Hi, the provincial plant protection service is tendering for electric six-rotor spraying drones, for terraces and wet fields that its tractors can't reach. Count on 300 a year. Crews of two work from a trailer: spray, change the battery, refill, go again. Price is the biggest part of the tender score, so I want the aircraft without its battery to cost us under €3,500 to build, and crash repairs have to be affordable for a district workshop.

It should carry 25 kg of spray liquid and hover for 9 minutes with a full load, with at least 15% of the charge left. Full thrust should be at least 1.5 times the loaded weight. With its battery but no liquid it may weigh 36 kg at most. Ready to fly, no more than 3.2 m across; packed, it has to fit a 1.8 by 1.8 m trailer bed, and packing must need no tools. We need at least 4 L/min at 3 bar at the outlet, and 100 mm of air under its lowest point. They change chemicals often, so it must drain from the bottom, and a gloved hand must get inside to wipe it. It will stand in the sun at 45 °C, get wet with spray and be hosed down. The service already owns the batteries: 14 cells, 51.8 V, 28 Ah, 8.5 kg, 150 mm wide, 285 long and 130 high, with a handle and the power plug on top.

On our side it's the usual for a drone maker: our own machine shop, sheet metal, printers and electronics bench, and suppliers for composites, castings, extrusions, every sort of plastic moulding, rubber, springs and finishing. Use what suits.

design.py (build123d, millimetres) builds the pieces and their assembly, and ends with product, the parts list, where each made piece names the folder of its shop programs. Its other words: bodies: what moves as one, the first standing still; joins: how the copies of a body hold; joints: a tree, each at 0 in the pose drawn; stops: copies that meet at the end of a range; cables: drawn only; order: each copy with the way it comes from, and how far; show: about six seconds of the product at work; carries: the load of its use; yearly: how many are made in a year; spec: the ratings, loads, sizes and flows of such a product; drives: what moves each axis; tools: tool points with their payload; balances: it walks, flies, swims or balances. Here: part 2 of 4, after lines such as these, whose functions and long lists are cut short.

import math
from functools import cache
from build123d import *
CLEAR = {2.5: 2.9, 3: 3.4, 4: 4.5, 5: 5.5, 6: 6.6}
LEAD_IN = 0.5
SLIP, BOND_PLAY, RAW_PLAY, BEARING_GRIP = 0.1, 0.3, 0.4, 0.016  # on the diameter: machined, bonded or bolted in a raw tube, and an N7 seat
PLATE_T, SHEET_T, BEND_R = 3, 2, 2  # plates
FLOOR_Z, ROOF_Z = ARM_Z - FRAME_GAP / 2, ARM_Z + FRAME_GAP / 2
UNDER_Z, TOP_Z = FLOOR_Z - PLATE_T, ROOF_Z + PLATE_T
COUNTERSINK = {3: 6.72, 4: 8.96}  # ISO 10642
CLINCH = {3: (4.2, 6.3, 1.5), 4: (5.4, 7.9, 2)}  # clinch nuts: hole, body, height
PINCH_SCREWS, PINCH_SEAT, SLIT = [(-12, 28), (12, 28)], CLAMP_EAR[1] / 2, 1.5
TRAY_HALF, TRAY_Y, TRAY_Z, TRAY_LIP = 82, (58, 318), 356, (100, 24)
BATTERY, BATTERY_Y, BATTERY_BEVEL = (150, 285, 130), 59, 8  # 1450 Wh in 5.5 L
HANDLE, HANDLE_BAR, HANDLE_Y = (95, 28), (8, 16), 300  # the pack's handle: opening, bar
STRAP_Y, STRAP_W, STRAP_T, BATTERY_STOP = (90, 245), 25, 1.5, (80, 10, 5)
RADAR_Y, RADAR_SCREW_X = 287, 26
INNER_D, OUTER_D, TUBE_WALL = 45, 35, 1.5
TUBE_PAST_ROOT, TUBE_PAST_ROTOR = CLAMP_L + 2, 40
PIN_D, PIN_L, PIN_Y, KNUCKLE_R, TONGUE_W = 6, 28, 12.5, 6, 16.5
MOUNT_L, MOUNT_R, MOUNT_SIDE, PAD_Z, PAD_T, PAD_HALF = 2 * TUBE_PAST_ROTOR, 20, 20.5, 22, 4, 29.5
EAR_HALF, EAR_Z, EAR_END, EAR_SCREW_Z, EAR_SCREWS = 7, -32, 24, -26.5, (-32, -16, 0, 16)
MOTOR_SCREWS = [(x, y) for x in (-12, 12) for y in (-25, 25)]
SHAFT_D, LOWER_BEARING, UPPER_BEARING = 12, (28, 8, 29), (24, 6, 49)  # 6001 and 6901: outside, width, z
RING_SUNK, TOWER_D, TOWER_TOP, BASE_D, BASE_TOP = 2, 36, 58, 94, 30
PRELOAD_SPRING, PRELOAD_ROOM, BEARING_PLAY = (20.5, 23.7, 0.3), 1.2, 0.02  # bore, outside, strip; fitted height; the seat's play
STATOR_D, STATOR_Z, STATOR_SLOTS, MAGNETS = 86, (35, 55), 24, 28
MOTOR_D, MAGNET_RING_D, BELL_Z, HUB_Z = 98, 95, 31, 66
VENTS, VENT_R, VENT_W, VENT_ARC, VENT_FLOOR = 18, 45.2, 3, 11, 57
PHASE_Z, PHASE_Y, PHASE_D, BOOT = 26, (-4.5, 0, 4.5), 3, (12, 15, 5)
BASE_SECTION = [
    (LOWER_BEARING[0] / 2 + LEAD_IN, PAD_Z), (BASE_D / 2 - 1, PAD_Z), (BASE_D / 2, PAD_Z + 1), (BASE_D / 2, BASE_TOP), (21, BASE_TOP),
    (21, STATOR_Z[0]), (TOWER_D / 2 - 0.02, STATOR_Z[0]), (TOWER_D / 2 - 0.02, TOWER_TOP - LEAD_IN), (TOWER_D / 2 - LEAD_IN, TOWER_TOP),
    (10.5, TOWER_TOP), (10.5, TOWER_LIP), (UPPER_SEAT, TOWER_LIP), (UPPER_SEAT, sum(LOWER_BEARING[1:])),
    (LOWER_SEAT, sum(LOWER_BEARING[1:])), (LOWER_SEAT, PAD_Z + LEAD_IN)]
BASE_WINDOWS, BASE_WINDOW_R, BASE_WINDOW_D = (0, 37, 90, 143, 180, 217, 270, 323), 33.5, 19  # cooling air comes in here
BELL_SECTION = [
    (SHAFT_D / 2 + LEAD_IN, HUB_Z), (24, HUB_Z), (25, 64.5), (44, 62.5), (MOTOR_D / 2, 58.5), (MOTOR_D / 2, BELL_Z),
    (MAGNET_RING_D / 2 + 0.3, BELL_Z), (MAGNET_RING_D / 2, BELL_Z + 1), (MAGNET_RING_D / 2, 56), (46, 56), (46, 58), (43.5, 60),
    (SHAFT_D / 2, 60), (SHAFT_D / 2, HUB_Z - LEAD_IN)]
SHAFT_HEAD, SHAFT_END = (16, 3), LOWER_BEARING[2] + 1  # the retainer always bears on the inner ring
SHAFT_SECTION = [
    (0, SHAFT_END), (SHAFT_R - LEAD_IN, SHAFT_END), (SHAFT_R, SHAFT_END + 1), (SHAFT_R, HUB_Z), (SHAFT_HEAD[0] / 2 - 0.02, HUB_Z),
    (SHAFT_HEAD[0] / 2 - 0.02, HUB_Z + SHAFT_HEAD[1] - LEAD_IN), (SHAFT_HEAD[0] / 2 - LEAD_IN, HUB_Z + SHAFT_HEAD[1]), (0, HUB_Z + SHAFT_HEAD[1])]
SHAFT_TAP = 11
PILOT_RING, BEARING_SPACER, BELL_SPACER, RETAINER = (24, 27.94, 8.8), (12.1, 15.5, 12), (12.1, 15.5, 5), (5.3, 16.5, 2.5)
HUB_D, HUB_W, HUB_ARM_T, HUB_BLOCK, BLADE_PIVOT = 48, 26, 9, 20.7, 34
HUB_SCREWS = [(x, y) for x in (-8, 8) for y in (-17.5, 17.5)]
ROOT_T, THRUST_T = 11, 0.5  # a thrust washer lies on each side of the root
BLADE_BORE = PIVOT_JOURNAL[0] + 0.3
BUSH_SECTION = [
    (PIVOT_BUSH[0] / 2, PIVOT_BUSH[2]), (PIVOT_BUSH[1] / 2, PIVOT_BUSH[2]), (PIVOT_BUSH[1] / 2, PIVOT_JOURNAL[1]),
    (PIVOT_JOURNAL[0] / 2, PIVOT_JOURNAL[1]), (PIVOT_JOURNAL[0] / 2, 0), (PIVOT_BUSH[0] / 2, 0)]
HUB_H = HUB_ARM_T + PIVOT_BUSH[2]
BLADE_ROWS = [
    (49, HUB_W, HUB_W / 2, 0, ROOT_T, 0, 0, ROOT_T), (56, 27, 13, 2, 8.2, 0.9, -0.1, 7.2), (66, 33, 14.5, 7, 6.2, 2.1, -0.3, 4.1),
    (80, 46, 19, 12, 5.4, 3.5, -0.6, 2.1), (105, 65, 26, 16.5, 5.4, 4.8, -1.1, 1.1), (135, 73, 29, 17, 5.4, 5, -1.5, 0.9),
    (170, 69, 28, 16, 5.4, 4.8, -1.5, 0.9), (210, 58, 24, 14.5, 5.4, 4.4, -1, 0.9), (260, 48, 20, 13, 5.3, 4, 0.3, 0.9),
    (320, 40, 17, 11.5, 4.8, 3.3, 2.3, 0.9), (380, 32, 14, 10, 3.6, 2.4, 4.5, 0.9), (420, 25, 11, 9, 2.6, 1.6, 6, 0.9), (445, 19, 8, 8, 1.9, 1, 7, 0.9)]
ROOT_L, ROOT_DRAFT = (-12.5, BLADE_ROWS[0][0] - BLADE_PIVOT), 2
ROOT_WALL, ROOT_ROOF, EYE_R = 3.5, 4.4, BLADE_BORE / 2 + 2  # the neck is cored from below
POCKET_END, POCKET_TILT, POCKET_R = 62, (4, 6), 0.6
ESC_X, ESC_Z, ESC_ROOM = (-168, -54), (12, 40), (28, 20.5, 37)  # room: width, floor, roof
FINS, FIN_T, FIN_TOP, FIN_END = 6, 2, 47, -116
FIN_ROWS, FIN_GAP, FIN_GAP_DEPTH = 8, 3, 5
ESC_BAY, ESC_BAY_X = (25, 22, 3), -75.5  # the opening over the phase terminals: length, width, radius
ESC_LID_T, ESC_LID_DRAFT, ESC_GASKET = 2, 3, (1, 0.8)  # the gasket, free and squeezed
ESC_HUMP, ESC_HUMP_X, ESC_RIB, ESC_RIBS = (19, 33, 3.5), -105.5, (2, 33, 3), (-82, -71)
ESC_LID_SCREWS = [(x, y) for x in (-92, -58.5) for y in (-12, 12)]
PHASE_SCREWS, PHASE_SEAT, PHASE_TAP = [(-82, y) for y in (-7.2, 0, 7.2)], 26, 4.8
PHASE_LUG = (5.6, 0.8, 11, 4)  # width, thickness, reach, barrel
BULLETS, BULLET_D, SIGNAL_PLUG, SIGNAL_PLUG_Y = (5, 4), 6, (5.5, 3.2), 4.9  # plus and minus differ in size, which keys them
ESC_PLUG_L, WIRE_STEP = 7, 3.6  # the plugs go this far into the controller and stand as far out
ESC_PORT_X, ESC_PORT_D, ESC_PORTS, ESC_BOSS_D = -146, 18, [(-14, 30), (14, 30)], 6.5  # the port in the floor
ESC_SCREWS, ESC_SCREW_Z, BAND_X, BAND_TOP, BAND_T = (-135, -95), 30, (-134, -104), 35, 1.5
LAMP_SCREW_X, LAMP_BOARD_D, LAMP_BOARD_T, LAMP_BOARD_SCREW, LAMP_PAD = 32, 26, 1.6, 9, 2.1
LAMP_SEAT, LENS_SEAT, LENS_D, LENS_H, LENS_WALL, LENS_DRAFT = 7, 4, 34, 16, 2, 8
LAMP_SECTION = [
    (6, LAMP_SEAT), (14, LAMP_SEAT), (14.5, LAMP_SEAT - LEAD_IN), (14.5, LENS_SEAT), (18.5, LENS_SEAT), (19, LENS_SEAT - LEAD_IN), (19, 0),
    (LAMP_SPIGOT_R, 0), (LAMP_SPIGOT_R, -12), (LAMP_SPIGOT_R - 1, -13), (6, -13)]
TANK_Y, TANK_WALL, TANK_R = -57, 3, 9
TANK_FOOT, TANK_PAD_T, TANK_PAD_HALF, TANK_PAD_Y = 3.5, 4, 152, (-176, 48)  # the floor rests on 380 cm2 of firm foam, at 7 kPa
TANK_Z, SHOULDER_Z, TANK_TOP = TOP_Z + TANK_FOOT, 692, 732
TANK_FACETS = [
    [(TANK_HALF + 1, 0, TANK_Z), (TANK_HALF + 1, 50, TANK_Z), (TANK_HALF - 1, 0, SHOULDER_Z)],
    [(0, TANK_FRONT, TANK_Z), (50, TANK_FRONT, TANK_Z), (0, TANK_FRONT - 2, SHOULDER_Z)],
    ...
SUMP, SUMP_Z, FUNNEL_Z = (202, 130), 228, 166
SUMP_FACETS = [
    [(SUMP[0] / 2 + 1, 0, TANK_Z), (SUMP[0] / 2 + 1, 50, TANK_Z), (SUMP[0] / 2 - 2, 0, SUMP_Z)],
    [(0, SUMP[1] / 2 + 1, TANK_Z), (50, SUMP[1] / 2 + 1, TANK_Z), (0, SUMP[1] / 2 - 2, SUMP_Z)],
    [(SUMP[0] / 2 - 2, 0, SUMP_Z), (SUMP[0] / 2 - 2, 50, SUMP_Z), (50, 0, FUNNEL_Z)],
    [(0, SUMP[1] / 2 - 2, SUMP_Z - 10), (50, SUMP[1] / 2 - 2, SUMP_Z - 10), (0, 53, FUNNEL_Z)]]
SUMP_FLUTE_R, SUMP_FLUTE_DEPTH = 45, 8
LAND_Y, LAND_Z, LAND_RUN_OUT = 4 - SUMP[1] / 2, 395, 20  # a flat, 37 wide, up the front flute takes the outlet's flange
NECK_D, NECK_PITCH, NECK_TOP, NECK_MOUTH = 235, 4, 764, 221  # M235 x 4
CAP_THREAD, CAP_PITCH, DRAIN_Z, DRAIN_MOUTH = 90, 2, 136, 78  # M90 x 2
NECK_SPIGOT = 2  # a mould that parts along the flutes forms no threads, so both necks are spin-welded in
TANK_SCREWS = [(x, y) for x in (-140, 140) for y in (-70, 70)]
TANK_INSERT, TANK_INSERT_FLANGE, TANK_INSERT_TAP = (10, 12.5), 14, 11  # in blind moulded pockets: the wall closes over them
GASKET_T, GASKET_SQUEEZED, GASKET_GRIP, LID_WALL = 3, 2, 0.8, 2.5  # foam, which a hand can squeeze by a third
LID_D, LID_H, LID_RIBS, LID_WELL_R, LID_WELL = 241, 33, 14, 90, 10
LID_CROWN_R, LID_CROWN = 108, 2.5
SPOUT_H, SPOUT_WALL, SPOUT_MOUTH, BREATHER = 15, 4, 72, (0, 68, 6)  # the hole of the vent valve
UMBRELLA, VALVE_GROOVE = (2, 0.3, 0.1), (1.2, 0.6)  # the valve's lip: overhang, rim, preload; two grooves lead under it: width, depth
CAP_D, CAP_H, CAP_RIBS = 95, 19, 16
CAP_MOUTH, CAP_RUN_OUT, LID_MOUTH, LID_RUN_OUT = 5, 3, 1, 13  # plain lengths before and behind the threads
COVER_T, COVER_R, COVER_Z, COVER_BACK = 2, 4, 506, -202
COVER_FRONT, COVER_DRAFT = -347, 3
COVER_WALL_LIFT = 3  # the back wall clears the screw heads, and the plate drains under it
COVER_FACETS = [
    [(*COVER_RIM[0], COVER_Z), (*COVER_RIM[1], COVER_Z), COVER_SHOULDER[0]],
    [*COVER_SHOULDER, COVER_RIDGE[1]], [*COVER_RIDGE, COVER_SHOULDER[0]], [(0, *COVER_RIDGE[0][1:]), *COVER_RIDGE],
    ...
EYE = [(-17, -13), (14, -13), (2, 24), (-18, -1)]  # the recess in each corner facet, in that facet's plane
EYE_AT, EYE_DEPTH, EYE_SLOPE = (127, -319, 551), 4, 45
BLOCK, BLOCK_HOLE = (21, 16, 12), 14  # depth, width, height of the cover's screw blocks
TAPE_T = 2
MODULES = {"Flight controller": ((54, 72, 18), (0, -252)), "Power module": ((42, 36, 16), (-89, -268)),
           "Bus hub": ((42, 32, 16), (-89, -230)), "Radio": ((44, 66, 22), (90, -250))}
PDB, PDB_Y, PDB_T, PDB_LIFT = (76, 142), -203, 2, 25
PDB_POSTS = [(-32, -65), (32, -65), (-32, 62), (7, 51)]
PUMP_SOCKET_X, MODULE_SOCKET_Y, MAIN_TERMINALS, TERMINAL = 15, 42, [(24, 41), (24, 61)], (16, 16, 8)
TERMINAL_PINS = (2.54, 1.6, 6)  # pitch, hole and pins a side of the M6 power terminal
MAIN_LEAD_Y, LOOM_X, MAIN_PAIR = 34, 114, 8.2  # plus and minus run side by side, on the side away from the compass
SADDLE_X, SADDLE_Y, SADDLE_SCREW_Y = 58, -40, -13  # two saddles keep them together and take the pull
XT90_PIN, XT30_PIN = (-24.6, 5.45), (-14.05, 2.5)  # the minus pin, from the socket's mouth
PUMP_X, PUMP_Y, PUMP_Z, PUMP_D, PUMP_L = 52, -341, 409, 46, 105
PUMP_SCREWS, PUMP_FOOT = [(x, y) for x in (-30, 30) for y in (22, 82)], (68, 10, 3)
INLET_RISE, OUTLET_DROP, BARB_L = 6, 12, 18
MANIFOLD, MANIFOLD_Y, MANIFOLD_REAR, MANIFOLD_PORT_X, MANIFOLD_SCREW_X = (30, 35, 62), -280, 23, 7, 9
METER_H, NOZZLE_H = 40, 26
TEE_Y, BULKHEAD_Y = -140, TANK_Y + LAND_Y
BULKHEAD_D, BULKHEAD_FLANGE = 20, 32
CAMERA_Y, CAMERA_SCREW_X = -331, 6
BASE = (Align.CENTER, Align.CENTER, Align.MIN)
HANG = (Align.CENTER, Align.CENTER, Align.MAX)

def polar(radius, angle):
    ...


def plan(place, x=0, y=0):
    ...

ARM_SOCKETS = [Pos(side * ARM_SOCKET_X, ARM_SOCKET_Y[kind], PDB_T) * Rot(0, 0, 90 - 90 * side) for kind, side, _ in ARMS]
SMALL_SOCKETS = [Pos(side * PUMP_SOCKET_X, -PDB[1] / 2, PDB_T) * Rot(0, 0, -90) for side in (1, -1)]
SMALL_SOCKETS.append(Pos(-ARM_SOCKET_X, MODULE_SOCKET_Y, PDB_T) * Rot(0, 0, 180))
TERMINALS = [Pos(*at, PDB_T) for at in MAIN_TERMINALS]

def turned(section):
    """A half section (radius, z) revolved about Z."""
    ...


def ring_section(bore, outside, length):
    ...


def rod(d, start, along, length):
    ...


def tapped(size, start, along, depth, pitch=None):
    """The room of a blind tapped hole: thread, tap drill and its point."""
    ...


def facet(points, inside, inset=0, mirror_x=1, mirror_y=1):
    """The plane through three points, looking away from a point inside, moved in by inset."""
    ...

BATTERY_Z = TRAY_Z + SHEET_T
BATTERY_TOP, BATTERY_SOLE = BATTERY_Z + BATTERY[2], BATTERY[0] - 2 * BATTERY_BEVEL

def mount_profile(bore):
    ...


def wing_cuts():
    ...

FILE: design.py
def make_motor_mount():
    with BuildPart() as part:
        extrude(Plane.YZ * mount_profile(OUTER_D + SLIP), MOUNT_L / 2, both=True)
        chamfer(part.faces().sort_by(Axis.X)[0].inner_wires().sort_by(SortBy.LENGTH)[-1].edges(), LEAD_IN)
        extrude(Pos(0, 0, PAD_Z) * wing_cuts(), -PAD_T, mode=Mode.SUBTRACT)
        with Locations((EAR_END, 0, -MOUNT_R)):
            Box(MOUNT_L, OUTER_D, MOUNT_R, align=(Align.MIN, Align.CENTER, Align.MAX), mode=Mode.SUBTRACT)
        Box(MOUNT_L, SLIT, -EAR_Z, align=HANG, mode=Mode.SUBTRACT)
        with Locations((0, 0, PAD_Z)):
            Cylinder(LOWER_BEARING[0] / 2, RING_SUNK, align=HANG, mode=Mode.SUBTRACT)
            with Locations(*MOTOR_SCREWS):
                Cylinder(CLEAR[4] / 2, PAD_T, align=HANG, mode=Mode.SUBTRACT)
        for x in EAR_SCREWS:
            add(rod(CLEAR[3], (x, 0, EAR_SCREW_Z), (0, 1, 0), EAR_HALF), mode=Mode.SUBTRACT)
            add(rod(3, (x, 0, EAR_SCREW_Z), (0, -1, 0), EAR_HALF), mode=Mode.SUBTRACT)
        add(rod(CLEAR[3], (LAMP_SCREW_X, -MOUNT_SIDE, 0), (0, 1, 0), 2 * MOUNT_SIDE), mode=Mode.SUBTRACT)
    return part.part


LEAD_NOTCH = (BOOT[1] + 2 * SLIP, PHASE_Z + BOOT[2] / 2 + SLIP - PAD_Z)


def make_motor_base():
    with BuildPart() as part:
        add(turned(BASE_SECTION))
        with BuildSketch(Plane.XY.offset(PAD_Z)):
            with Locations(*[polar(BASE_WINDOW_R, angle) for angle in BASE_WINDOWS]):
                Circle(BASE_WINDOW_D / 2)
            with Locations(*MOTOR_SCREWS):
                Circle(2)
        extrude(amount=BASE_TOP - PAD_Z, mode=Mode.SUBTRACT)
        with Locations((-BASE_WINDOW_R, 0, PAD_Z)):  # the notch for the phase leads
            Box(BASE_WINDOW_D, *LEAD_NOTCH, align=(Align.MAX, Align.CENTER, Align.MIN), mode=Mode.SUBTRACT)
    return part.part


def make_motor_bell():
    """With magnet ring and shaft in, it is balanced to G6.3 by putty in its rim, below the magnets."""
    with BuildPart() as part:
        add(turned(BELL_SECTION))
        with BuildSketch(Plane.XY.offset(VENT_FLOOR)):
            with PolarLocations(VENT_R, VENTS):
                SlotOverall(VENT_ARC, VENT_W, rotation=90)
            with Locations(*HUB_SCREWS):
                Circle(1.5)
        extrude(amount=HUB_Z - VENT_FLOOR, mode=Mode.SUBTRACT)
    return part.part


def make_motor_shaft():
    with BuildPart() as part:
        add(turned(SHAFT_SECTION))
        add(tapped(5, (0, 0, SHAFT_END), (0, 0, 1), SHAFT_TAP), mode=Mode.SUBTRACT)
    return part.part


def make_pilot_ring():
    return turned(ring_section(*PILOT_RING))


def make_bearing_spacer():
    return turned(ring_section(*BEARING_SPACER))


def make_bell_spacer():
    return turned(ring_section(*BELL_SPACER))


def make_shaft_retainer():
    return turned(ring_section(*RETAINER))


def make_pivot_bush():
    return turned(BUSH_SECTION)


def hub_outline():
    with BuildSketch() as sketch:
        SlotCenterToCenter(2 * BLADE_PIVOT, HUB_W)
        Circle(HUB_D / 2)
        fillet([v for v in sketch.vertices() if 1 < abs(v.X) < HUB_D / 2], 6)
    return sketch.sketch


def make_propeller_hub():
    """The block between the blades carries the top plate and stops the folded blades."""
    with BuildPart() as part:
        extrude(hub_outline(), HUB_ARM_T)
        Box(2 * HUB_BLOCK, HUB_W, HUB_H, align=BASE)
        Cylinder(SHAFT_HEAD[0] / 2, HUB_H, align=BASE, mode=Mode.SUBTRACT)
        with Locations(*HUB_SCREWS):
            Cylinder(CLEAR[3] / 2, HUB_ARM_T, align=BASE, mode=Mode.SUBTRACT)
        with GridLocations(2 * BLADE_PIVOT, 0, 2, 1):
            Cylinder(3, HUB_ARM_T, align=BASE, mode=Mode.SUBTRACT)
    return part.part


def make_hub_plate():
    with BuildPart() as part:
        with BuildSketch():
            SlotCenterToCenter(2 * BLADE_PIVOT, HUB_W)
            with GridLocations(2 * BLADE_PIVOT, 0, 2, 1):
                Circle(3.2, mode=Mode.SUBTRACT)
        extrude(amount=PLATE_T)
    return part.part


def chord_point(row, along, lift=0):
    """A point of a blade section: along is 0 at the leading edge and 1 at the trailing edge."""
    radius, chord, lead, pitch, _, _, droop, _ = row
    y, z = polar(lead - along * chord, pitch)
    return Vector(radius - BLADE_PIVOT, y, z + lift - droop)


AEROFOIL = [(0, 0), (0.03, 0.62), (0.1, 0.93), (0.24, 1), (0.45, 0.86), (0.72, 0.24), (1, 0)]  # its mass lies forward


def blade_section(row):
    """Back and face lean in from the parting line, which runs along the middle of both edges."""
    _, chord, _, _, thickness, rise, _, edge = row
    lean = edge / 2 * math.tan(math.radians(ROOT_DRAFT)) / chord
    spots = [(lean + u * (1 - 2 * lean), t) for u, t in AEROFOIL]
    back = [chord_point(row, u, edge / 2 + rise * t) for u, t in spots]
    face = [chord_point(row, u, (rise - thickness + edge) * t - edge / 2) for u, t in spots]
    lead, trail, steps = chord_point(row, 0), chord_point(row, 1), list(range(len(spots)))
    return Wire([Edge.make_spline(back, parameters=steps), Edge.make_line(back[-1], trail), Edge.make_line(trail, face[-1]),
                 Edge.make_spline(face[::-1], parameters=steps), Edge.make_line(face[0], lead), Edge.make_line(lead, back[0])])


POCKET_FLOOR = Pos(EYE_R, 0, ROOT_T / 2 - ROOT_ROOF) * Rot(*POCKET_TILT, 0)


def neck_pocket():
    """Its floor runs out into the blade's face."""
    with BuildPart() as part:
        with BuildSketch(Plane.XY.offset(-ROOT_T)) as outline:
            Rectangle(POCKET_END, HUB_W - 2 * ROOT_WALL, align=(Align.MIN, Align.CENTER))
            Circle(EYE_R, mode=Mode.SUBTRACT)
            fillet(outline.vertices(), POCKET_R + 0.4)
        extrude(amount=1.5 * ROOT_T, taper=ROOT_DRAFT / 2)
        split(bisect_by=Plane(POCKET_FLOOR), keep=Keep.BOTTOM)
        fillet(part.faces().filter_by(Plane(POCKET_FLOOR)).edges(), POCKET_R)
    return part.part


def make_ccw_blade():
    """The origin is on its bolt. The eye's flanks run on into the aerofoil without a step."""
    sections, pocket = [blade_section(row) for row in BLADE_ROWS], neck_pocket()
    with BuildPart() as part:
        with BuildSketch():
            Circle(HUB_W / 2)
            Rectangle(2 * ROOT_L[1], HUB_W, align=(Align.MIN, Align.CENTER))
            split(bisect_by=Plane.YZ.offset(ROOT_L[0]))
        extrude(amount=ROOT_T / 2, both=True, taper=ROOT_DRAFT)
        split(bisect_by=Plane.YZ.offset(ROOT_L[1]), keep=Keep.BOTTOM)
        add(Solid.make_loft(sections))
        add(pocket, mode=Mode.SUBTRACT)
        Cylinder(BLADE_BORE / 2, ROOT_T, mode=Mode.SUBTRACT)
    return part.part


def make_cw_blade():
    return mirror(make_ccw_blade(), Plane.XZ)


def esc_outline():
    """The controller case rides on the arm tube."""
    with BuildSketch() as sketch:
        with Locations((0, ESC_Z[0])):
            Rectangle(OUTER_D, ESC_Z[1] - ESC_Z[0], align=(Align.CENTER, Align.MIN))
        Circle(OUTER_D / 2, mode=Mode.SUBTRACT)
    return sketch.sketch


def esc_profile():
    with BuildSketch() as sketch:
        add(esc_outline())
        with Locations((0, ESC_ROOM[1])):
            RectangleRounded(ESC_ROOM[0], ESC_ROOM[2] - ESC_ROOM[1], 1, align=(Align.CENTER, Align.MIN), mode=Mode.SUBTRACT)
        with Locations(*ESC_PORTS):
            Circle(ESC_BOSS_D / 2)
        with Locations((0, ESC_Z[1])):
            with GridLocations((OUTER_D - FIN_T) / (FINS - 1), 0, FINS, 1):
                Rectangle(FIN_T, FIN_TOP - ESC_Z[1], align=(Align.CENTER, Align.MIN))
    return sketch.sketch


ESC_END_TAP = 7
FIN_PITCH = (FIN_END - ESC_X[0] + FIN_GAP) / FIN_ROWS
FIN_GAPS = [ESC_X[0] + k * FIN_PITCH - FIN_GAP / 2 for k in range(1, FIN_ROWS)]


def esc_bay():
    with BuildSketch() as sketch:
        with Locations((ESC_BAY_X, 0)):
            RectangleRounded(*ESC_BAY)
    return sketch.sketch


def make_esc_case():
    with BuildPart() as part:
        extrude(Plane.YZ.offset(ESC_X[0]) * esc_profile(), ESC_X[1] - ESC_X[0], dir=(1, 0, 0))
        with BuildSketch(Plane.XZ):  # the fins are cut away under the lid, and cut across into pins
            with Locations((FIN_END, ESC_Z[1])):
                Rectangle(ESC_X[1] - FIN_END, FIN_TOP - ESC_Z[1], align=(Align.MIN, Align.MIN))
            with Locations(*[(x, FIN_TOP) for x in FIN_GAPS]):
                Rectangle(FIN_GAP, FIN_GAP_DEPTH, align=(Align.CENTER, Align.MAX))
        extrude(amount=OUTER_D, both=True, mode=Mode.SUBTRACT)
        with BuildSketch(Plane.XY.offset(ESC_Z[1])):
            add(esc_bay())
            with Locations(*ESC_LID_SCREWS):
                Circle(1.25)
        extrude(amount=ESC_ROOM[2] - 1 - ESC_Z[1], mode=Mode.SUBTRACT)
        add(rod(ESC_PORT_D, (ESC_PORT_X, 0, 0), (0, 0, 1), ESC_ROOM[1] + 1), mode=Mode.SUBTRACT)
        for x in ESC_SCREWS:
            add(rod(3, (x, -OUTER_D / 2, ESC_SCREW_Z), (0, 1, 0), OUTER_D), mode=Mode.SUBTRACT)
        for x, inward in zip(ESC_X, (1, -1)):
            for y, z in ESC_PORTS:
                add(tapped(2.5, (x, y, z), (inward, 0, 0), ESC_END_TAP), mode=Mode.SUBTRACT)
    return part.part


def esc_lid_outline():
    with BuildSketch() as sketch:
        with Locations((ESC_X[1], 0)):
            RectangleRounded(ESC_X[1] - FIN_END - LEAD_IN, OUTER_D, 1, align=(Align.MAX, Align.CENTER))
        with Locations(*ESC_LID_SCREWS):
            Circle(CLEAR[2.5] / 2, mode=Mode.SUBTRACT)
    return sketch.sketch


def esc_hump(inset):
    with BuildPart() as part:
        with BuildSketch(Plane.XY.offset(ESC_LID_T - inset)):
            with Locations((ESC_HUMP_X, 0)):
                RectangleRounded(ESC_HUMP[0] - 2 * inset, ESC_HUMP[1] - 2 * inset, 3 - inset)
        extrude(amount=ESC_HUMP[2], taper=ESC_LID_DRAFT)
    return part.part


def make_esc_lid():
    with BuildPart() as part:
        extrude(esc_lid_outline(), ESC_LID_T)
        with BuildSketch(Plane.XY.offset(ESC_LID_T)):
            with Locations(*[(x, 0) for x in ESC_RIBS]):
                Rectangle(*ESC_RIB[:2])
        extrude(amount=ESC_RIB[2], taper=ESC_LID_DRAFT)
        add(esc_hump(0))
        add(esc_hump(ESC_LID_T), mode=Mode.SUBTRACT)
    return part.part


def make_esc_gasket():
    with BuildPart() as part:
        with BuildSketch():
            add(esc_lid_outline())
            add(esc_bay(), mode=Mode.SUBTRACT)
        extrude(amount=ESC_GASKET[0])
    return part.part


LIGHT_D = 8


def esc_end_plate(opening, height):
    with BuildPart() as part:
        with BuildSketch():
            add(esc_outline())
            with Locations(*ESC_PORTS):
                Circle(CLEAR[2.5] / 2, mode=Mode.SUBTRACT)
            with Locations((0, height)):
                add(opening, mode=Mode.SUBTRACT)
        extrude(amount=SHEET_T)
    return part.part


def make_esc_lead_plate():
    return esc_end_plate(SlotOverall(*BOOT[1:]), PHASE_Z)


def make_esc_light_plate():
    return esc_end_plate(Circle(LIGHT_D / 2), ESC_SCREW_Z)


BAND_EAR_X, BAND_EAR_Z = (ESC_SCREWS[0] - 7, ESC_SCREWS[1] + 7), 8


def make_esc_strap():
    radius = OUTER_D / 2
    with BuildPart() as part:
        with BuildSketch(Plane.YZ.offset(BAND_X[0])):
            for r, mode in ((radius + BAND_T, Mode.ADD), (radius, Mode.SUBTRACT)):
                Circle(r, mode=mode)
                Rectangle(2 * r, BAND_TOP, align=(Align.CENTER, Align.MIN), mode=mode)
        extrude(amount=BAND_X[1] - BAND_X[0])
        with Locations(*[(BAND_EAR_X[0], side * (radius + BAND_T / 2), BAND_EAR_Z) for side in (1, -1)]):
            Box(BAND_EAR_X[1] - BAND_EAR_X[0], BAND_T, BAND_TOP - BAND_EAR_Z, align=(Align.MIN, Align.CENTER, Align.MIN))
        for x in ESC_SCREWS:
            add(rod(CLEAR[3], (x, -OUTER_D, ESC_SCREW_Z), (0, 1, 0), 2 * OUTER_D), mode=Mode.SUBTRACT)
    return part.part


LAMP_TAP = 6


def make_lamp_holder():
    with BuildPart() as part:
        add(turned(LAMP_SECTION))
        add(rod(3, (0, -OUTER_D / 2, LAMP_SCREW_X - TUBE_PAST_ROTOR), (0, 1, 0), OUTER_D), mode=Mode.SUBTRACT)
        for x in (-LAMP_BOARD_SCREW, LAMP_BOARD_SCREW):
            add(tapped(2.5, (x, 0, LAMP_SEAT), (0, 0, -1), LAMP_TAP), mode=Mode.SUBTRACT)
    return part.part


def lens_body(inset):
    with BuildPart() as part:
        radius, height = LENS_D / 2 - inset, LENS_H - inset
        Cone(radius, radius - height * math.tan(math.radians(LENS_DRAFT)), height, align=BASE)
        fillet(part.edges().sort_by(Axis.Z)[-1], 5 - inset)
    return part.part


def make_lamp_lens():
    with BuildPart() as part:
        add(lens_body(0))
        add(lens_body(LENS_WALL), mode=Mode.SUBTRACT)
    return part.part


# ---------------------------------------------------------------- tank, lid and cover
def faceted(facets, bottom, top, inset):
    """A convex body with four like quarters and rounded edges."""
    with BuildPart() as part:
        with Locations((0, 0, bottom + TANK_R)):
            Box(500, 500, top - bottom - 2 * TANK_R, align=BASE)
        for points in facets:
            for sides in ((1, 1), (1, -1), (-1, 1), (-1, -1)):
                plane = facet(points, (0, 0, (bottom + top) / 2), TANK_R, *sides)
                if max(plane.to_local_coords(Vector(v)).Z for v in part.vertices()) > 0.01:
                    split(bisect_by=plane, keep=Keep.BOTTOM)
        offset(amount=TANK_R - inset, kind=Kind.ARC)
    return part.part


def insert_dome(wall):
    with BuildPart() as part:
        Cylinder(TANK_INSERT[0] / 2 + wall, TANK_INSERT[1] + wall, align=BASE)
        fillet(part.edges().sort_by(Axis.Z)[-1], 2 + wall)
    return part.part

@cache
def tank_body(inset):
    dome = insert_dome(inset)
    with BuildPart() as part:
        add(faceted(SUMP_FACETS, FUNNEL_Z, TANK_Z + 30, inset))
        x, y = (size / 2 + SUMP_FLUTE_R - SUMP_FLUTE_DEPTH for size in SUMP)
        with Locations((x, 0), (-x, 0), (0, y), (0, -y)):
            Cylinder(SUMP_FLUTE_R + inset, TANK_TOP, align=BASE, rotation=(0, 0, 45), mode=Mode.SUBTRACT)
        with BuildSketch(Plane.YZ):
            with Locations((LAND_Y + inset, LAND_Z)):
                top = TANK_Z + TANK_R - LAND_Z
                Polygon((0, 0), (SUMP_FLUTE_DEPTH, -LAND_RUN_OUT), (SUMP_FLUTE_DEPTH, top), (0, top), align=None)
        extrude(amount=SUMP_FLUTE_R / 2, both=True)
        add(faceted(TANK_FACETS, TANK_Z, TANK_TOP, inset))
        if inset:  # the wall stays even round the sump's root
            chamfer([edge for face in part.faces().filter_by(Plane.XY) for wire in face.inner_wires() for edge in wire.edges()], 0.9 * inset)
        with Locations(*[(x, y, TANK_Z) for x, y in TANK_SCREWS]):
            add(dome, mode=Mode.SUBTRACT)
    return part.part


SUCTION_Z = PUMP_Z + INLET_RISE


def make_tank():
    with BuildPart() as part:
        add(tank_body(0))
        add(tank_body(TANK_WALL), mode=Mode.SUBTRACT)
        add(rod(NECK_MOUTH + 2 * NECK_SPIGOT, (0, 0, TANK_TOP), (0, 0, -1), 10), mode=Mode.SUBTRACT)
        add(rod(DRAIN_MOUTH + 2 * NECK_SPIGOT, (0, 0, FUNNEL_Z), (0, 0, 1), 10), mode=Mode.SUBTRACT)
        add(rod(BULKHEAD_D, (0, 0, SUCTION_Z), (0, -1, 0), SUMP[1]), mode=Mode.SUBTRACT)
    return part.part


def grip_ribs(d, height, count, rib):
    """Half-round ribs down a skirt whose top lies at z = 0."""
    with BuildPart() as part:
        with Locations((0, 0, -height)):
            with PolarLocations(d / 2 - 0.3, count):
                Cone(rib, 0.75 * rib, height - 3, align=BASE)
    return part.part


def nose(d, pitch, top, run_out):
    """The plain end of a neck. It leaves the thread a turn to spare when the gasket is squeezed."""
    root, end = d / 2 - 0.7 * pitch, top - run_out + GASKET_SQUEEZED - 0.7 * pitch
    return [(root, top), (root, end), (d / 2, end - 0.4 * pitch)]


def neck_section(d, pitch, mouth, length, run_out):
    """The spigot goes into the tank's wall; the thread is at the other end."""
    bore, spigot = mouth / 2, mouth / 2 + NECK_SPIGOT
    return [(bore, length), *nose(d, pitch, length, run_out), (d / 2, 0), (spigot, 0), (spigot, LEAD_IN - TANK_WALL),
            (spigot - LEAD_IN, -TANK_WALL), (bore, -TANK_WALL)]


FILLER_NECK = (NECK_D, NECK_PITCH, NECK_MOUTH, NECK_TOP - TANK_TOP, LID_RUN_OUT)
DRAIN_NECK = (CAP_THREAD, CAP_PITCH, DRAIN_MOUTH, FUNNEL_Z - DRAIN_Z, CAP_RUN_OUT)


def make_filler_neck():
    return turned(neck_section(*FILLER_NECK))


def make_drain_neck():
    return turned(neck_section(*DRAIN_NECK))


def skirt(d, pitch, height, mouth, run_out, moulded):
    """The inside of a skirt from the roof down, as moulded or with its thread cut. The mouth is plain."""
    core, end, start = (d - pitch) / 2, -LID_WALL - run_out, mouth - height
    bore = [(core - 0.4, -LID_WALL), (core - 0.1, start)] if moulded else [(core, -LID_WALL), (core, end), (d / 2, end), (d / 2, start)]
    return bore + [(d / 2 + 0.2, start), (d / 2 + 0.35, -height)]


def lid_inside(moulded=False):
    spout = CAP_THREAD / 2 - SPOUT_WALL
    return [(SPOUT_MOUTH / 2, SPOUT_H - LID_WALL), (spout - 0.2, SPOUT_H - LID_WALL), (spout, -3), (CAP_THREAD / 2, -LID_WELL - LID_WALL),
            (LID_WELL_R - 2, -LID_WELL - LID_WALL), (LID_WELL_R + LID_WALL, LID_CROWN - LID_WALL), (LID_CROWN_R - 2.5, LID_CROWN - LID_WALL),
            (LID_CROWN_R - 1.5, -LID_WALL), *skirt(NECK_D, NECK_PITCH, LID_H, LID_MOUTH, LID_RUN_OUT, moulded)]


def make_lid(moulded=False):
    outside = [(LID_D / 2, -LID_H), (LID_D / 2 - 0.6, -3), (LID_D / 2 - 2.6, 0), (LID_CROWN_R, 0), (LID_CROWN_R - 1, LID_CROWN),
               (LID_WELL_R + 1.5, LID_CROWN), (LID_WELL_R, LID_CROWN - 1.5), (LID_WELL_R - 4, -LID_WELL),
               (CAP_THREAD / 2 + 2, -LID_WELL), (CAP_THREAD / 2 + 0.13, -3), *nose(CAP_THREAD, CAP_PITCH, SPOUT_H, CAP_RUN_OUT)[::-1],
               (SPOUT_MOUTH / 2, SPOUT_H)]
    with BuildPart() as part:
        add(turned(outside + lid_inside(moulded)))
        add(grip_ribs(LID_D, LID_H, LID_RIBS, 2.2))
        add(rod(BREATHER[2], (*BREATHER[:2], 0), (0, 0, -1), LID_H), mode=Mode.SUBTRACT)
    return part.part


def cap_inside(moulded=False):
    return [(0, -LID_WALL), *skirt(CAP_THREAD, CAP_PITCH, CAP_H, CAP_MOUTH, CAP_RUN_OUT, moulded)]


def make_cap(moulded=False):
    with BuildPart() as part:
        add(turned([(CAP_D / 2, -CAP_H), (CAP_D / 2 - 0.3, -2), (CAP_D / 2 - 1.8, 0), (0, 0), *cap_inside(moulded)]))
        add(grip_ribs(CAP_D, CAP_H, CAP_RIBS, 1.6))
    return part.part


def make_lid_gasket():
    return turned(ring_section(NECK_MOUTH - 4, NECK_D - NECK_PITCH + GASKET_GRIP, GASKET_T))


def make_cap_gasket():
    return turned(ring_section(DRAIN_MOUTH - 4, CAP_THREAD - CAP_PITCH + GASKET_GRIP, GASKET_T))


def cover_body(inset, past=0):
    """The cover as a solid; past runs it on below the rim and behind the back edge."""
    inside = (0, -250, 520)
    with BuildPart() as part:
        with Locations((0, COVER_BACK + 15, COVER_Z - 15)):
            Box(400, 200, 200, align=(Align.CENTER, Align.MAX, Align.MIN))
        for points in COVER_FACETS:
            for side in (1, -1) if points[0][0] else (1,):
                split(bisect_by=facet(points, inside, COVER_R, side), keep=Keep.BOTTOM)
        offset(amount=COVER_R - inset, kind=Kind.ARC)
        split(bisect_by=Plane.XY.offset(COVER_Z - past))
        split(bisect_by=Plane.XZ.offset(-COVER_BACK - past))
        corner = facet(COVER_FACETS[-1], inside)
        eye = Plane(origin=Vector(EYE_AT).project_to_plane(corner), x_dir=Vector(0, 0, 1).cross(corner.z_dir), z_dir=corner.z_dir)
        with BuildSketch(eye.offset(1 - inset), mode=Mode.PRIVATE) as mouth:
            Polygon(*EYE, align=None)
            offset(amount=1 + inset * math.tan(math.radians(EYE_SLOPE / 2)), kind=Kind.INTERSECTION)
        recess = extrude(mouth.sketch, -EYE_DEPTH - 1, taper=EYE_SLOPE, mode=Mode.SUBTRACT)
        mirror(recess, Plane.YZ, mode=Mode.SUBTRACT)
    return part.part


def make_nose_cover():
    with BuildPart() as part:
        add(cover_body(0))
        add(cover_body(COVER_T, 5), mode=Mode.SUBTRACT)
    return part.part


def make_cover_wall():
    """It shuts the cover's back against what runs down the tank, and is cemented in with a fillet all round."""
    with BuildPart() as room:
        add(cover_body(COVER_T))
        split(bisect_by=Plane.XZ.offset(COVER_T - COVER_BACK))
        split(bisect_by=Plane.XY.offset(TOP_Z + COVER_WALL_LIFT))
    corners = sorted(((v.X, v.Z - TOP_Z) for v in room.faces().sort_by(Axis.Y)[-1].vertices()), key=lambda at: math.atan2(at[1], at[0]))
    with BuildPart() as part:
        with BuildSketch():
            Polygon(*corners, align=None)
        extrude(amount=COVER_T)
    return part.part


def make_cover_block():
    """Its slanted end is glued to the cover's skirt."""
    with BuildPart() as part:
        Box(*BLOCK, align=(Align.MIN, Align.CENTER, Align.MIN))
        split(bisect_by=Plane.YZ.rotated((0, COVER_DRAFT, 0)))
        with Locations((BLOCK_HOLE, 0)):
            Cylinder(2, BLOCK[2], align=BASE, mode=Mode.SUBTRACT)
    return part.part


# ---------------------------------------------------------------- boards and manifold
def make_power_board():
    with BuildPart() as part:
        with BuildSketch():
            RectangleRounded(*PDB, 3)
            with Locations(*PDB_POSTS):
                Circle(1.6, mode=Mode.SUBTRACT)
            for sockets, (x, y), d in ((ARM_SOCKETS, XT90_PIN, 3.8), (SMALL_SOCKETS, XT30_PIN, 1.9)):
                with Locations(*[plan(socket, x, side * y) for socket in sockets for side in (1, -1)]):
                    Circle(d / 2, mode=Mode.SUBTRACT)
            pitch, hole, count = TERMINAL_PINS
            with Locations(*map(plan, TERMINALS)), GridLocations(pitch, pitch, count, count):
                Circle(hole / 2, mode=Mode.SUBTRACT)
        extrude(amount=PDB_T)
    return part.part


def make_lamp_board():
    with BuildPart() as part:
        with BuildSketch():
            Circle(LAMP_BOARD_D / 2)
            with GridLocations(2 * LAMP_BOARD_SCREW, 0, 2, 1):
                Circle(1.35, mode=Mode.SUBTRACT)
        extrude(amount=LAMP_BOARD_T)
    return part.part


DELIVERY_Z = PUMP_Z - OUTLET_DROP
METER_THREAD, METER_TAP, GALLERY, PORT_TAP, MANIFOLD_TAP = 14, 10, 22, 16, 15  # M14 x 1.5 below, two M8 x 1 behind


def make_manifold():
    """It hangs from z = 0. Both pumps deliver into its gallery."""
    with BuildPart() as part:
        with Locations((0, MANIFOLD_REAR, 0)):
            Box(*MANIFOLD, align=(Align.CENTER, Align.MAX, Align.MAX))
        with Locations((0, 0, -MANIFOLD[2])):
            add(turned([(0, 0), (METER_THREAD / 2, 0), (METER_THREAD / 2, METER_TAP), (6.25, METER_TAP), (6.25, GALLERY), (0, GALLERY + 3.75)]),
                mode=Mode.SUBTRACT)
        for side in (1, -1):
            add(tapped(8, (side * MANIFOLD_PORT_X, MANIFOLD_REAR, DELIVERY_Z - UNDER_Z), (0, -1, 0), PORT_TAP + 4, 1), mode=Mode.SUBTRACT)
            add(tapped(4, (side * MANIFOLD_SCREW_X, 0, 0), (0, 0, -1), MANIFOLD_TAP), mode=Mode.SUBTRACT)
    return part.part


# ---------------------------------------------------------------- standard parts
HEADS = {"ISO4762": {3: (5.5, 3, 2.5), 4: (7, 4, 3), 6: (10, 6, 5)},  # across, high, key
         "ISO7380": {2.5: (4.7, 1.4, 1.5), 3: (5.7, 1.65, 2), 4: (7.6, 2.2, 2.5), 5: (9.5, 2.75, 3), 6: (10.5, 3.3, 4)},
         "ISO10642": {3: (COUNTERSINK[3], 0, 2), 4: (COUNTERSINK[4], 0, 2.5)}, "ISO4026": {2.5: (2.5, 0, 1.3)}}


@cache
def make_screw(standard, size, length):
    across, high, key = HEADS[standard][size]
    r, head = size / 2, across / 2
    crown = {"ISO4762": [(r, 0), (head, 0), (head, high)], "ISO10642": [(r, r - head), (head, 0)], "ISO4026": [(r, 0)],
             "ISO7380": [(r, 0), (head, 0), (0.9 * head, 0.4 * high), (0.48 * head, high)]}[standard]
    with BuildPart() as part:
        add(turned([(0, -length), (r, -length), *crown, (0, high)]))
        with BuildSketch(Plane.XY.offset(high)):
            RegularPolygon(key / 2, 6, major_radius=False)
        extrude(amount=-key / 2, mode=Mode.SUBTRACT)
    return part.part


def make_lock_nut():
    with BuildPart() as part:
        with BuildSketch():
            RegularPolygon(3.5, 6, major_radius=False)
        extrude(amount=3.2)
        Cylinder(3.2, 5, align=BASE)
        Cylinder(2, 5, align=BASE, mode=Mode.SUBTRACT)
    return part.part


def make_clinch_nut(size):
    shank, body, height = CLINCH[size]
    return turned([(size / 2, -0.9), (shank / 2, -0.9), (shank / 2, 0), (body / 2, 0), (body / 2, height), (size / 2, height)])


def make_cover_insert():
    return turned(ring_section(3, 4, -6))


def make_spacer(length):
    with BuildPart() as part:
        with BuildSketch():
            RegularPolygon(2.75, 6, major_radius=False)
            Circle(1.5, mode=Mode.SUBTRACT)
        extrude(amount=length)
    return part.part


def make_hinge_pin():
    r = PIN_D / 2
    return turned([(0, 0), (r - LEAD_IN, 0), (r, LEAD_IN), (r, PIN_L - LEAD_IN), (r - LEAD_IN, PIN_L), (0, PIN_L)])


def make_sleeve_seal():
    with BuildPart() as part:
        Torus(19.55, 0.75)
    return part.part


def make_ring(bore, outside, length):
    # bearings are drawn as two plain rings, and hose clips without their ears
    return turned(ring_section(bore, outside, length))


def make_disc_spring(bore, outside, strip, height):
    return turned([(outside / 2, 0), (outside / 2, strip), (bore / 2, height), (bore / 2, height - strip)])


def make_preload_spring():
    # its three waves are drawn 0.2 higher than they sit
    bore, outside, strip = PRELOAD_SPRING
    rise = PRELOAD_ROOM + 0.2 - strip
    with BuildPart() as wave:
        for angle in range(0, 121, 15):
            with BuildSketch(Plane.XZ.rotated((0, 0, angle))):
                with Locations((bore / 2, rise * math.sin(math.radians(1.5 * angle)) ** 2)):
                    Rectangle((outside - bore) / 2, strip, align=(Align.MIN, Align.MIN))
        loft(ruled=True)
    with BuildPart() as part:
        with PolarLocations(0, 3):
            add(wave.part)
    return part.part


def make_grommet(bore, hole, panel):
    inner, waist = bore / 2, hole / 2
    return turned([(inner, -2), (waist - 0.3, -2), (waist + 0.5, 0), (waist, 0), (waist, panel), (waist + 1.5, panel), (waist + 1.5, panel + 2), (inner, panel + 2)])


def make_vent_valve():
    """The duckbill lets air in. The umbrella stays shut against splashes, and lifts when the shut tank warms up."""
    waist, (overhang, rim, preload) = BREATHER[2] / 2, UMBRELLA
    lip, top = LID_WALL - preload, LID_WALL + 1
    with BuildPart() as part:
        add(turned([(0, -9), (1, -9), (waist + 0.5, 0), (waist, 0), (waist, top - 2 * rim), (waist + overhang, lip), (waist + overhang, lip + rim),
                    (waist, top), (1.5, top), (1.5, -2), (0, -8)]))
        with Locations((0, 0, top - 2 * rim)), PolarLocations(waist, 2):
            Box(2 * VALVE_GROOVE[1], VALVE_GROOVE[0], LID_H, align=HANG, mode=Mode.SUBTRACT)
    return part.part


def make_lead_boot():
    with BuildPart() as part:
        with BuildSketch():
            SlotOverall(*BOOT[1:])
            with Locations(*[(y, 0) for y in PHASE_Y]):
                Circle(PHASE_D / 2, mode=Mode.SUBTRACT)
        extrude(amount=BOOT[0])
    return part.part


# ---------------------------------------------------------------- bought units
PHASE_END = -BASE_WINDOW_R - 2


def make_stator():
    height = STATOR_Z[1] - STATOR_Z[0]
    with BuildPart() as part:
        with BuildSketch(Plane.XY.offset(STATOR_Z[0])):
            Circle(STATOR_D / 2)
            Circle(TOWER_D / 2, mode=Mode.SUBTRACT)
            with PolarLocations(37, STATOR_SLOTS, 180 / STATOR_SLOTS):
                Rectangle(14, 1.2, mode=Mode.SUBTRACT)
        extrude(amount=height)
        with Locations((0, 0, STATOR_Z[0] + height / 2)):  # the coils' ends
            with PolarLocations(35.5, STATOR_SLOTS):
                Box(11, 6.2, height + 6)
        with Locations((PHASE_END, 0, PHASE_Z - 2)):  # the phase terminals
            Box(4, 14, STATOR_Z[0] - PHASE_Z, align=(Align.MIN, Align.CENTER, Align.MIN))
    return part.part


def make_magnet_ring():
    with BuildPart() as part:
        with BuildSketch(Plane.XY.offset(STATOR_Z[0] - 1)):
            Circle(MAGNET_RING_D / 2 - 0.03)
            Circle(STATOR_D / 2 + 0.5, mode=Mode.SUBTRACT)
            with PolarLocations(STATOR_D / 2 + 1, MAGNETS):
                Rectangle(3.6, 1.6, mode=Mode.SUBTRACT)
        extrude(amount=STATOR_Z[1] - STATOR_Z[0] + 2)
    return part.part


ESC, ESC_LEDGE = (78, 21, 13), (16, 23, 5.3)  # the ledge carries the phase terminals
ESC_UNDER = ESC_ROOM[2] - ESC[2]
BULLET_SOCKETS = [Pos(ESC_PORT_X - pole * WIRE_STEP, 0, ESC_UNDER) for pole in (1, -1)]
SIGNAL_SOCKETS = [Pos(ESC_PORT_X, side * SIGNAL_PLUG_Y, ESC_UNDER) for side in (1, -1)]


def signal_nose(grip=0):
    with BuildPart() as part:
        Box(SIGNAL_PLUG[0] - 1 + grip, SIGNAL_PLUG[1] - 1, ESC_PLUG_L, align=BASE)
        chamfer(part.edges().filter_by(Axis.Z).group_by(Axis.X)[0], 0.6)
    return part.part


def make_signal_plug():
    with BuildPart() as part:
        Box(*SIGNAL_PLUG, ESC_PLUG_L, align=HANG)
        add(signal_nose(0.04))
    return part.part


def make_bullet(d):
    with BuildPart() as part:
        Cylinder(BULLET_D / 2, ESC_PLUG_L, align=HANG)
        Cylinder(d / 2 + 0.02, ESC_PLUG_L, align=BASE)
        chamfer(part.edges().sort_by(Axis.Z)[-1], LEAD_IN)
    return part.part


def make_phase_lug():
    width, thickness, reach, barrel = PHASE_LUG
    with BuildPart() as part:
        with BuildSketch():
            SlotCenterPoint((2, 0), (0, 0), width)
            Circle(1.6, mode=Mode.SUBTRACT)
        extrude(amount=thickness)
        add(rod(barrel, (reach, 0, barrel / 2 + SLIP), (-1, 0, 0), reach - 4))
    return part.part


def make_speed_controller():
    """It has no leads of its own: its sockets look down through the port, its terminals up into the bay."""
    nose = signal_nose()
    with BuildPart() as part:
        with Locations((ESC_X[0] + 2, 0, ESC_ROOM[2])):
            Box(*ESC, align=(Align.MIN, Align.CENTER, Align.MAX))
        with Locations((PHASE_SCREWS[0][0] - 3, 0, PHASE_SEAT)):
            Box(*ESC_LEDGE, align=HANG)
            with GridLocations(0, PHASE_SCREWS[-1][1], 1, 2):  # barriers between the phases
                Box(ESC_LEDGE[0], 1, 3, align=BASE)
        for at in PHASE_SCREWS:
            add(rod(3, (*at, PHASE_SEAT), (0, 0, -1), PHASE_TAP), mode=Mode.SUBTRACT)
        for socket, d in zip(BULLET_SOCKETS, BULLETS):
            add(rod(d, socket.position, (0, 0, 1), ESC_PLUG_L), mode=Mode.SUBTRACT)
        with Locations(*SIGNAL_SOCKETS):
            add(nose, mode=Mode.SUBTRACT)
    return part.part


def make_light_window():
    return turned([(0, -SHEET_T), (LIGHT_D / 2, -SHEET_T), (LIGHT_D / 2, 0), (6, 0), (5, 1.5), (0, 2)])


def make_socket(size):
    """Its mouth is at x = 0; one bevelled side keys it."""
    with BuildPart() as part:
        Box(*size, align=(Align.MAX, Align.CENTER, Align.MIN))
        add(plug_nose(size), mode=Mode.SUBTRACT)
    return part.part


def plug_nose(size, grip=0):
    with BuildPart() as part:
        with Locations((0, 0, 1)):
            Box(size[0] / 2, size[1] - 2 + grip, size[2] - 2, align=(Align.MAX, Align.CENTER, Align.MIN))
        chamfer(part.edges().filter_by(Axis.X).group_by(Axis.Y)[0], size[2] / 5)
    return part.part


PLUG_L = 10


def make_plug(size):
    with BuildPart() as part:
        Box(PLUG_L, *size[1:], align=(Align.MIN, Align.CENTER, Align.MIN))
        add(plug_nose(size, 0.04))
    return part.part


def make_terminal():
    with BuildPart() as part:
        Box(*TERMINAL, align=BASE)
        Cylinder(3, TERMINAL[2], align=BASE, mode=Mode.SUBTRACT)
    return part.part


LUG_T, LUG_L, LUG_WASHER = 2.5, 26, (6.4, 12, 0.5)


def make_cable_lug():
    with BuildPart() as part:
        with BuildSketch():
            with Locations((4, 0)):
                SlotOverall(20, 12)
            Circle(3.2, mode=Mode.SUBTRACT)
        extrude(amount=LUG_T)
        add(rod(9, (10, 0, 4), (1, 0, 0), LUG_L - 10))
    return part.part


def make_terminal_boot():
    """It grips the terminal and covers screw and lug."""
    half, height, wall = TERMINAL[0] / 2, TERMINAL[2] + 9, 1.5
    with BuildPart() as part:
        for grow, mode in ((wall, Mode.ADD), (-SLIP, Mode.SUBTRACT)):
            Box(2 * (half + grow), 2 * (half + grow), height + grow, align=BASE, mode=mode)
            with Locations((0, 0, TERMINAL[2] - 1)):
                Box(LUG_L + 4, 13 + 2 * grow, height + grow + 1 - TERMINAL[2], align=(Align.MIN, Align.CENTER, Align.MIN), mode=mode)
    return part.part


MAIN_PLUG, MAIN_PLUG_AT = (30, 46, 22), Pos(0, 140, BATTERY_TOP) * Rot(0, 0, -90)
MAIN_LEAD_D, MAIN_LEAD_Z, SADDLE_TAP = 8, BATTERY_TOP + MAIN_PLUG[2] / 2, 7


def make_cable_saddle():
    """It hangs from z = 0."""
    with BuildPart() as part:
        with BuildSketch(Plane.YZ):
            with Locations((0, MAIN_LEAD_Z - ROOF_Z)):
                SlotCenterToCenter(MAIN_PAIR, MAIN_LEAD_D + 3)
            with Locations((SADDLE_SCREW_Y - 4, 0)):
                Rectangle(24, SADDLE_TAP, align=(Align.MIN, Align.MAX))
            with Locations((0, MAIN_LEAD_Z - ROOF_Z)), GridLocations(MAIN_PAIR, 0, 2, 1):
                Circle(MAIN_LEAD_D / 2, mode=Mode.SUBTRACT)
        extrude(amount=5, both=True)
        add(rod(3, (0, SADDLE_SCREW_Y, 0), (0, 0, -1), SADDLE_TAP), mode=Mode.SUBTRACT)
    return part.part


def battery_section():
    with BuildSketch() as sketch:
        with Locations((0, BATTERY_Z)):
            Rectangle(BATTERY[0], BATTERY[2], align=(Align.CENTER, Align.MIN))
        chamfer(sketch.vertices(), BATTERY_BEVEL)
    return sketch.sketch


def make_battery():
    with BuildPart() as part:
        extrude(Plane.XZ.offset(-BATTERY_Y) * battery_section(), BATTERY[1], dir=(0, 1, 0))
        with BuildSketch(Plane.XZ.offset(-HANDLE_Y)):
            with Locations((0, BATTERY_TOP)):
                RectangleRounded(HANDLE[0] + 2 * HANDLE_BAR[0], 2 * (HANDLE[1] + HANDLE_BAR[0]), 2 * HANDLE_BAR[0])
                RectangleRounded(HANDLE[0], 2 * HANDLE[1], HANDLE_BAR[0], mode=Mode.SUBTRACT)
        extrude(amount=HANDLE_BAR[1] / 2, both=True)
        add(MAIN_PLUG_AT * make_socket(MAIN_PLUG))
    return part.part


def make_battery_stop():
    with BuildPart() as part:
        Box(*BATTERY_STOP, align=(Align.CENTER, Align.MIN, Align.MIN))
        chamfer(part.edges().filter_by(Axis.X).group_by(Axis.Z)[-1], 1)
    return part.part


def make_battery_strap():
    with BuildSketch() as held:
        add(battery_section())
        with Locations((0, TRAY_Z)):
            Rectangle(BATTERY_SOLE, SHEET_T, align=(Align.CENTER, Align.MIN))
    with BuildPart() as part:
        with BuildSketch(Plane.XZ):
            add(held.sketch)
            offset(amount=STRAP_T)
            add(held.sketch, mode=Mode.SUBTRACT)
        extrude(amount=STRAP_W / 2, both=True)
    return part.part


def make_module(name):
    """A cased module on its pad of damping tape."""
    size = MODULES[name][0]
    with BuildPart() as part:
        with BuildSketch():
            RectangleRounded(*size[:2], 3)
        extrude(amount=size[2])
        chamfer(part.edges().group_by(Axis.Z)[-1], 1)
        Box(size[0] - 6, size[1] - 6, TAPE_T, align=HANG)
        if name == "Radio":
            add(Pos(0, 0, size[2] - 6) * make_ring(14, 34, 6), mode=Mode.SUBTRACT)
    return part.part


PUMP_ROTOR = (6, 40)  # from the pump's front face


def make_pump():
    """The motor is in front, the diaphragm head with both barbs behind."""
    foot = UNDER_Z - PUMP_Z
    with BuildPart() as part:
        with BuildSketch(Plane.XZ):
            Circle(PUMP_D / 2)
            with PolarLocations(PUMP_D / 2, 3, 30):
                Circle(4.5)
        extrude(amount=-60)
        with Locations((0, 60, 0)):
            Box(PUMP_D - 2, PUMP_L - 60, PUMP_D - 2, align=(Align.CENTER, Align.MIN, Align.CENTER))
        feet = [(0, y) for _, y in PUMP_SCREWS[:2]]
        with BuildSketch(Plane.XY.offset(foot)):
            with Locations(*feet):
                SlotOverall(*PUMP_FOOT[:2])
            with Locations(*PUMP_SCREWS):
                Circle(CLEAR[3] / 2, mode=Mode.SUBTRACT)
        extrude(amount=-PUMP_FOOT[2])
        with Locations(*[(*at, foot) for at in feet]):
            Box(38, PUMP_FOOT[1], 7, align=HANG)
            Box(16, PUMP_FOOT[1], 13, align=HANG)
        add(rod(PUMP_D - 8, (0, 0, 0), (0, 1, 0), 1), mode=Mode.SUBTRACT)
        for angle in (30, 150, 270):
            x, z = polar(PUMP_D / 2, angle)
            add(rod(5, (x, 0, z), (0, 1, 0), 2), mode=Mode.SUBTRACT)
        for d, z in ((SUCTION[0], INLET_RISE), (DELIVERY[0], -OUTLET_DROP)):
            add(rod(d, (0, PUMP_L, z), (0, 1, 0), BARB_L))
            add(rod(d - 2, (0, PUMP_L - 20, z), (0, 1, 0), BARB_L + 20), mode=Mode.SUBTRACT)
        add(rod(34, (0, PUMP_L - 24, 0), (0, 1, 0), 8), mode=Mode.SUBTRACT)
        add(rod(38, (0, PUMP_ROTOR[0] - SLIP, 0), (0, 1, 0), PUMP_ROTOR[1] + 2 * SLIP), mode=Mode.SUBTRACT)
        add(rod(6.06, (0, 3, 0), (0, 1, 0), 68), mode=Mode.SUBTRACT)
    return part.part


def make_pump_rotor():
    with BuildPart() as part:
        add(rod(36, (0, PUMP_ROTOR[0], 0), (0, 1, 0), PUMP_ROTOR[1]))
        add(rod(6, (0, 3.5, 0), (0, 1, 0), 67))
    return part.part


SUCTION, DELIVERY, HOSE_R, HOSE_BACK = (10.5, 14.5), (6.5, 9.5), 32, 2  # bore and outside, all along as stretched on the barbs
TEE_BARB = (6, PUMP_X - HOSE_R)
PUMP_BACK, MANIFOLD_BACK = PUMP_Y + PUMP_L, MANIFOLD_Y + MANIFOLD_REAR
BOSS_OUT, BOSS_IN, STRAINER_Z = 6, 8, (DRAIN_Z + 8, DRAIN_Z + 48)


def hose(size, corners, radius):
    start, second = Vector(corners[0]), Vector(corners[1])
    with BuildPart() as part:
        with BuildLine() as path:
            FilletPolyline(*corners, radius=radius)
        with BuildSketch(Plane(origin=start, z_dir=second - start)):
            Circle(size[1] / 2)
            Circle(size[0] / 2, mode=Mode.SUBTRACT)
        sweep(path=path.wire())
    return part.part


def make_suction_hose():
    return hose(SUCTION, [(TEE_BARB[0] + HOSE_BACK, TEE_Y, 0), (PUMP_X, TEE_Y, 0), (PUMP_X, PUMP_BACK + HOSE_BACK, 0)], HOSE_R)


def make_delivery_hose():
    turn = PUMP_BACK + BARB_L + 24
    return hose(DELIVERY, [(PUMP_X, PUMP_BACK + HOSE_BACK, 0), (PUMP_X, turn, 0), (MANIFOLD_PORT_X, turn, 0),
                           (MANIFOLD_PORT_X, MANIFOLD_BACK + 4 + HOSE_BACK, 0)], 22)


def make_pickup_hose():
    return hose(SUCTION, [(0, BULKHEAD_Y + BOSS_IN + HOSE_BACK, SUCTION_Z), (0, TANK_Y, SUCTION_Z), (0, TANK_Y, STRAINER_Z[1] + HOSE_BACK)], HOSE_R)


def make_bulkhead():
    """Z points out of the tank; the flat face of the flange is spun onto the land."""
    bore, barb, port = SUCTION[0] / 2 - 1, SUCTION[0] / 2, METER_THREAD / 2
    return turned([(port, BOSS_OUT), (BULKHEAD_FLANGE / 2, BOSS_OUT), (BULKHEAD_FLANGE / 2, 0), (BULKHEAD_D / 2, 0), (BULKHEAD_D / 2, -BOSS_IN),
                   (barb, -BOSS_IN), (barb, -BOSS_IN - 16), (bore, -BOSS_IN - 16), (bore, -5), (port, -5)])


TEE_STEM = BULKHEAD_Y - BOSS_OUT - TEE_Y


def make_suction_tee():
    with BuildPart() as part:
        Box(2 * TEE_BARB[0], 14, 14)
        add(rod(SUCTION[0], (-TEE_BARB[1], 0, 0), (1, 0, 0), 2 * TEE_BARB[1]))
        add(rod(11, (0, 0, 0), (0, 1, 0), TEE_STEM))
        add(rod(METER_THREAD, (0, TEE_STEM, 0), (0, 1, 0), 9))
        with BuildSketch(Plane.XZ.offset(-TEE_STEM)):
            RegularPolygon(8.5, 6, major_radius=False)
        extrude(amount=6)
        add(rod(SUCTION[0] - 2, (-TEE_BARB[1], 0, 0), (1, 0, 0), 2 * TEE_BARB[1]), mode=Mode.SUBTRACT)
        add(rod(8, (0, 0, 0), (0, 1, 0), TEE_STEM + 9), mode=Mode.SUBTRACT)
    return part.part


def make_strainer():
    low, high = STRAINER_Z
    bore, barb = SUCTION[0] / 2 - 1, SUCTION[0] / 2
    with BuildPart() as part:
        add(turned([(0, low), (22, low), (22, high), (barb, high), (barb, high + 16), (bore, high + 16), (bore, high - 2), (20, high - 2), (20, low + 2), (0, low + 2)]))
        with Locations((0, 0, low + 3)):
            with PolarLocations(21, 12):
                Box(6, 3, high - low - 10, align=BASE, mode=Mode.SUBTRACT)
    return part.part


def make_hose_nipple():
    with BuildPart() as part:
        with BuildSketch():
            RegularPolygon(5, 6, major_radius=False)
        extrude(amount=4)
        Cylinder(4, PORT_TAP, align=HANG)
        Cylinder(DELIVERY[0] / 2, 4 + BARB_L, align=BASE)
        Cylinder(DELIVERY[0] / 2 - 1, 60, mode=Mode.SUBTRACT)
    return part.part


def make_flow_meter():
    with BuildPart() as part:
        Cylinder(10, METER_H, align=HANG)
        add(rod(34, (0, -14, -METER_H / 2), (0, 1, 0), 28))
        add(rod(METER_THREAD, (0, 0, 8), (0, 0, -1), METER_H + 16))
        add(rod(8, (0, 0, 8), (0, 0, -1), METER_H + 16), mode=Mode.SUBTRACT)
    return part.part


def make_twin_nozzle():
    with BuildPart() as part:
        with BuildSketch():
            SlotOverall(24, 19)
        extrude(amount=-15)
        with GridLocations(11, 0, 2, 1):
            Cylinder(4.5, NOZZLE_H, align=HANG)
            Cylinder(1.25, NOZZLE_H, align=HANG, mode=Mode.SUBTRACT)
        Cylinder(METER_THREAD / 2, 11, align=HANG, mode=Mode.SUBTRACT)
    return part.part


def make_tank_insert():
    """Its flange meets the top plate and limits the pad's squeeze."""
    with BuildPart() as part:
        add(insert_dome(0.02))
        Cylinder(TANK_INSERT_FLANGE / 2, TANK_FOOT, align=HANG)
        add(rod(6, (0, 0, -TANK_FOOT), (0, 0, 1), TANK_FOOT + TANK_INSERT_TAP), mode=Mode.SUBTRACT)
    return part.part


def make_camera():
    with BuildPart() as part:
        Box(19, 14, 20, align=HANG)
        add(rod(13, (0, 0, -11), (0, -1, 0), 13))
        add(rod(9, (0, -12, -11), (0, -1, 0), 1), mode=Mode.SUBTRACT)
        with GridLocations(2 * CAMERA_SCREW_X, 0, 2, 1):
            Cylinder(1.5, 7, align=HANG, mode=Mode.SUBTRACT)
    return part.part


RADAR, RADAR_STUD_L = (64, 44, 14), 25


def make_radar():
    with BuildPart() as part:
        with BuildSketch():
            RectangleRounded(*RADAR[:2], 5)
        extrude(amount=-RADAR[2])
        with Locations(*[(x, 0) for x in (-RADAR_SCREW_X, RADAR_SCREW_X)]):
            Cylinder(CLEAR[4] / 2, RADAR[2], align=HANG, mode=Mode.SUBTRACT)
    return part.part


def make_radar_stud():
    return turned(ring_section(0, 4, RADAR_STUD_L))
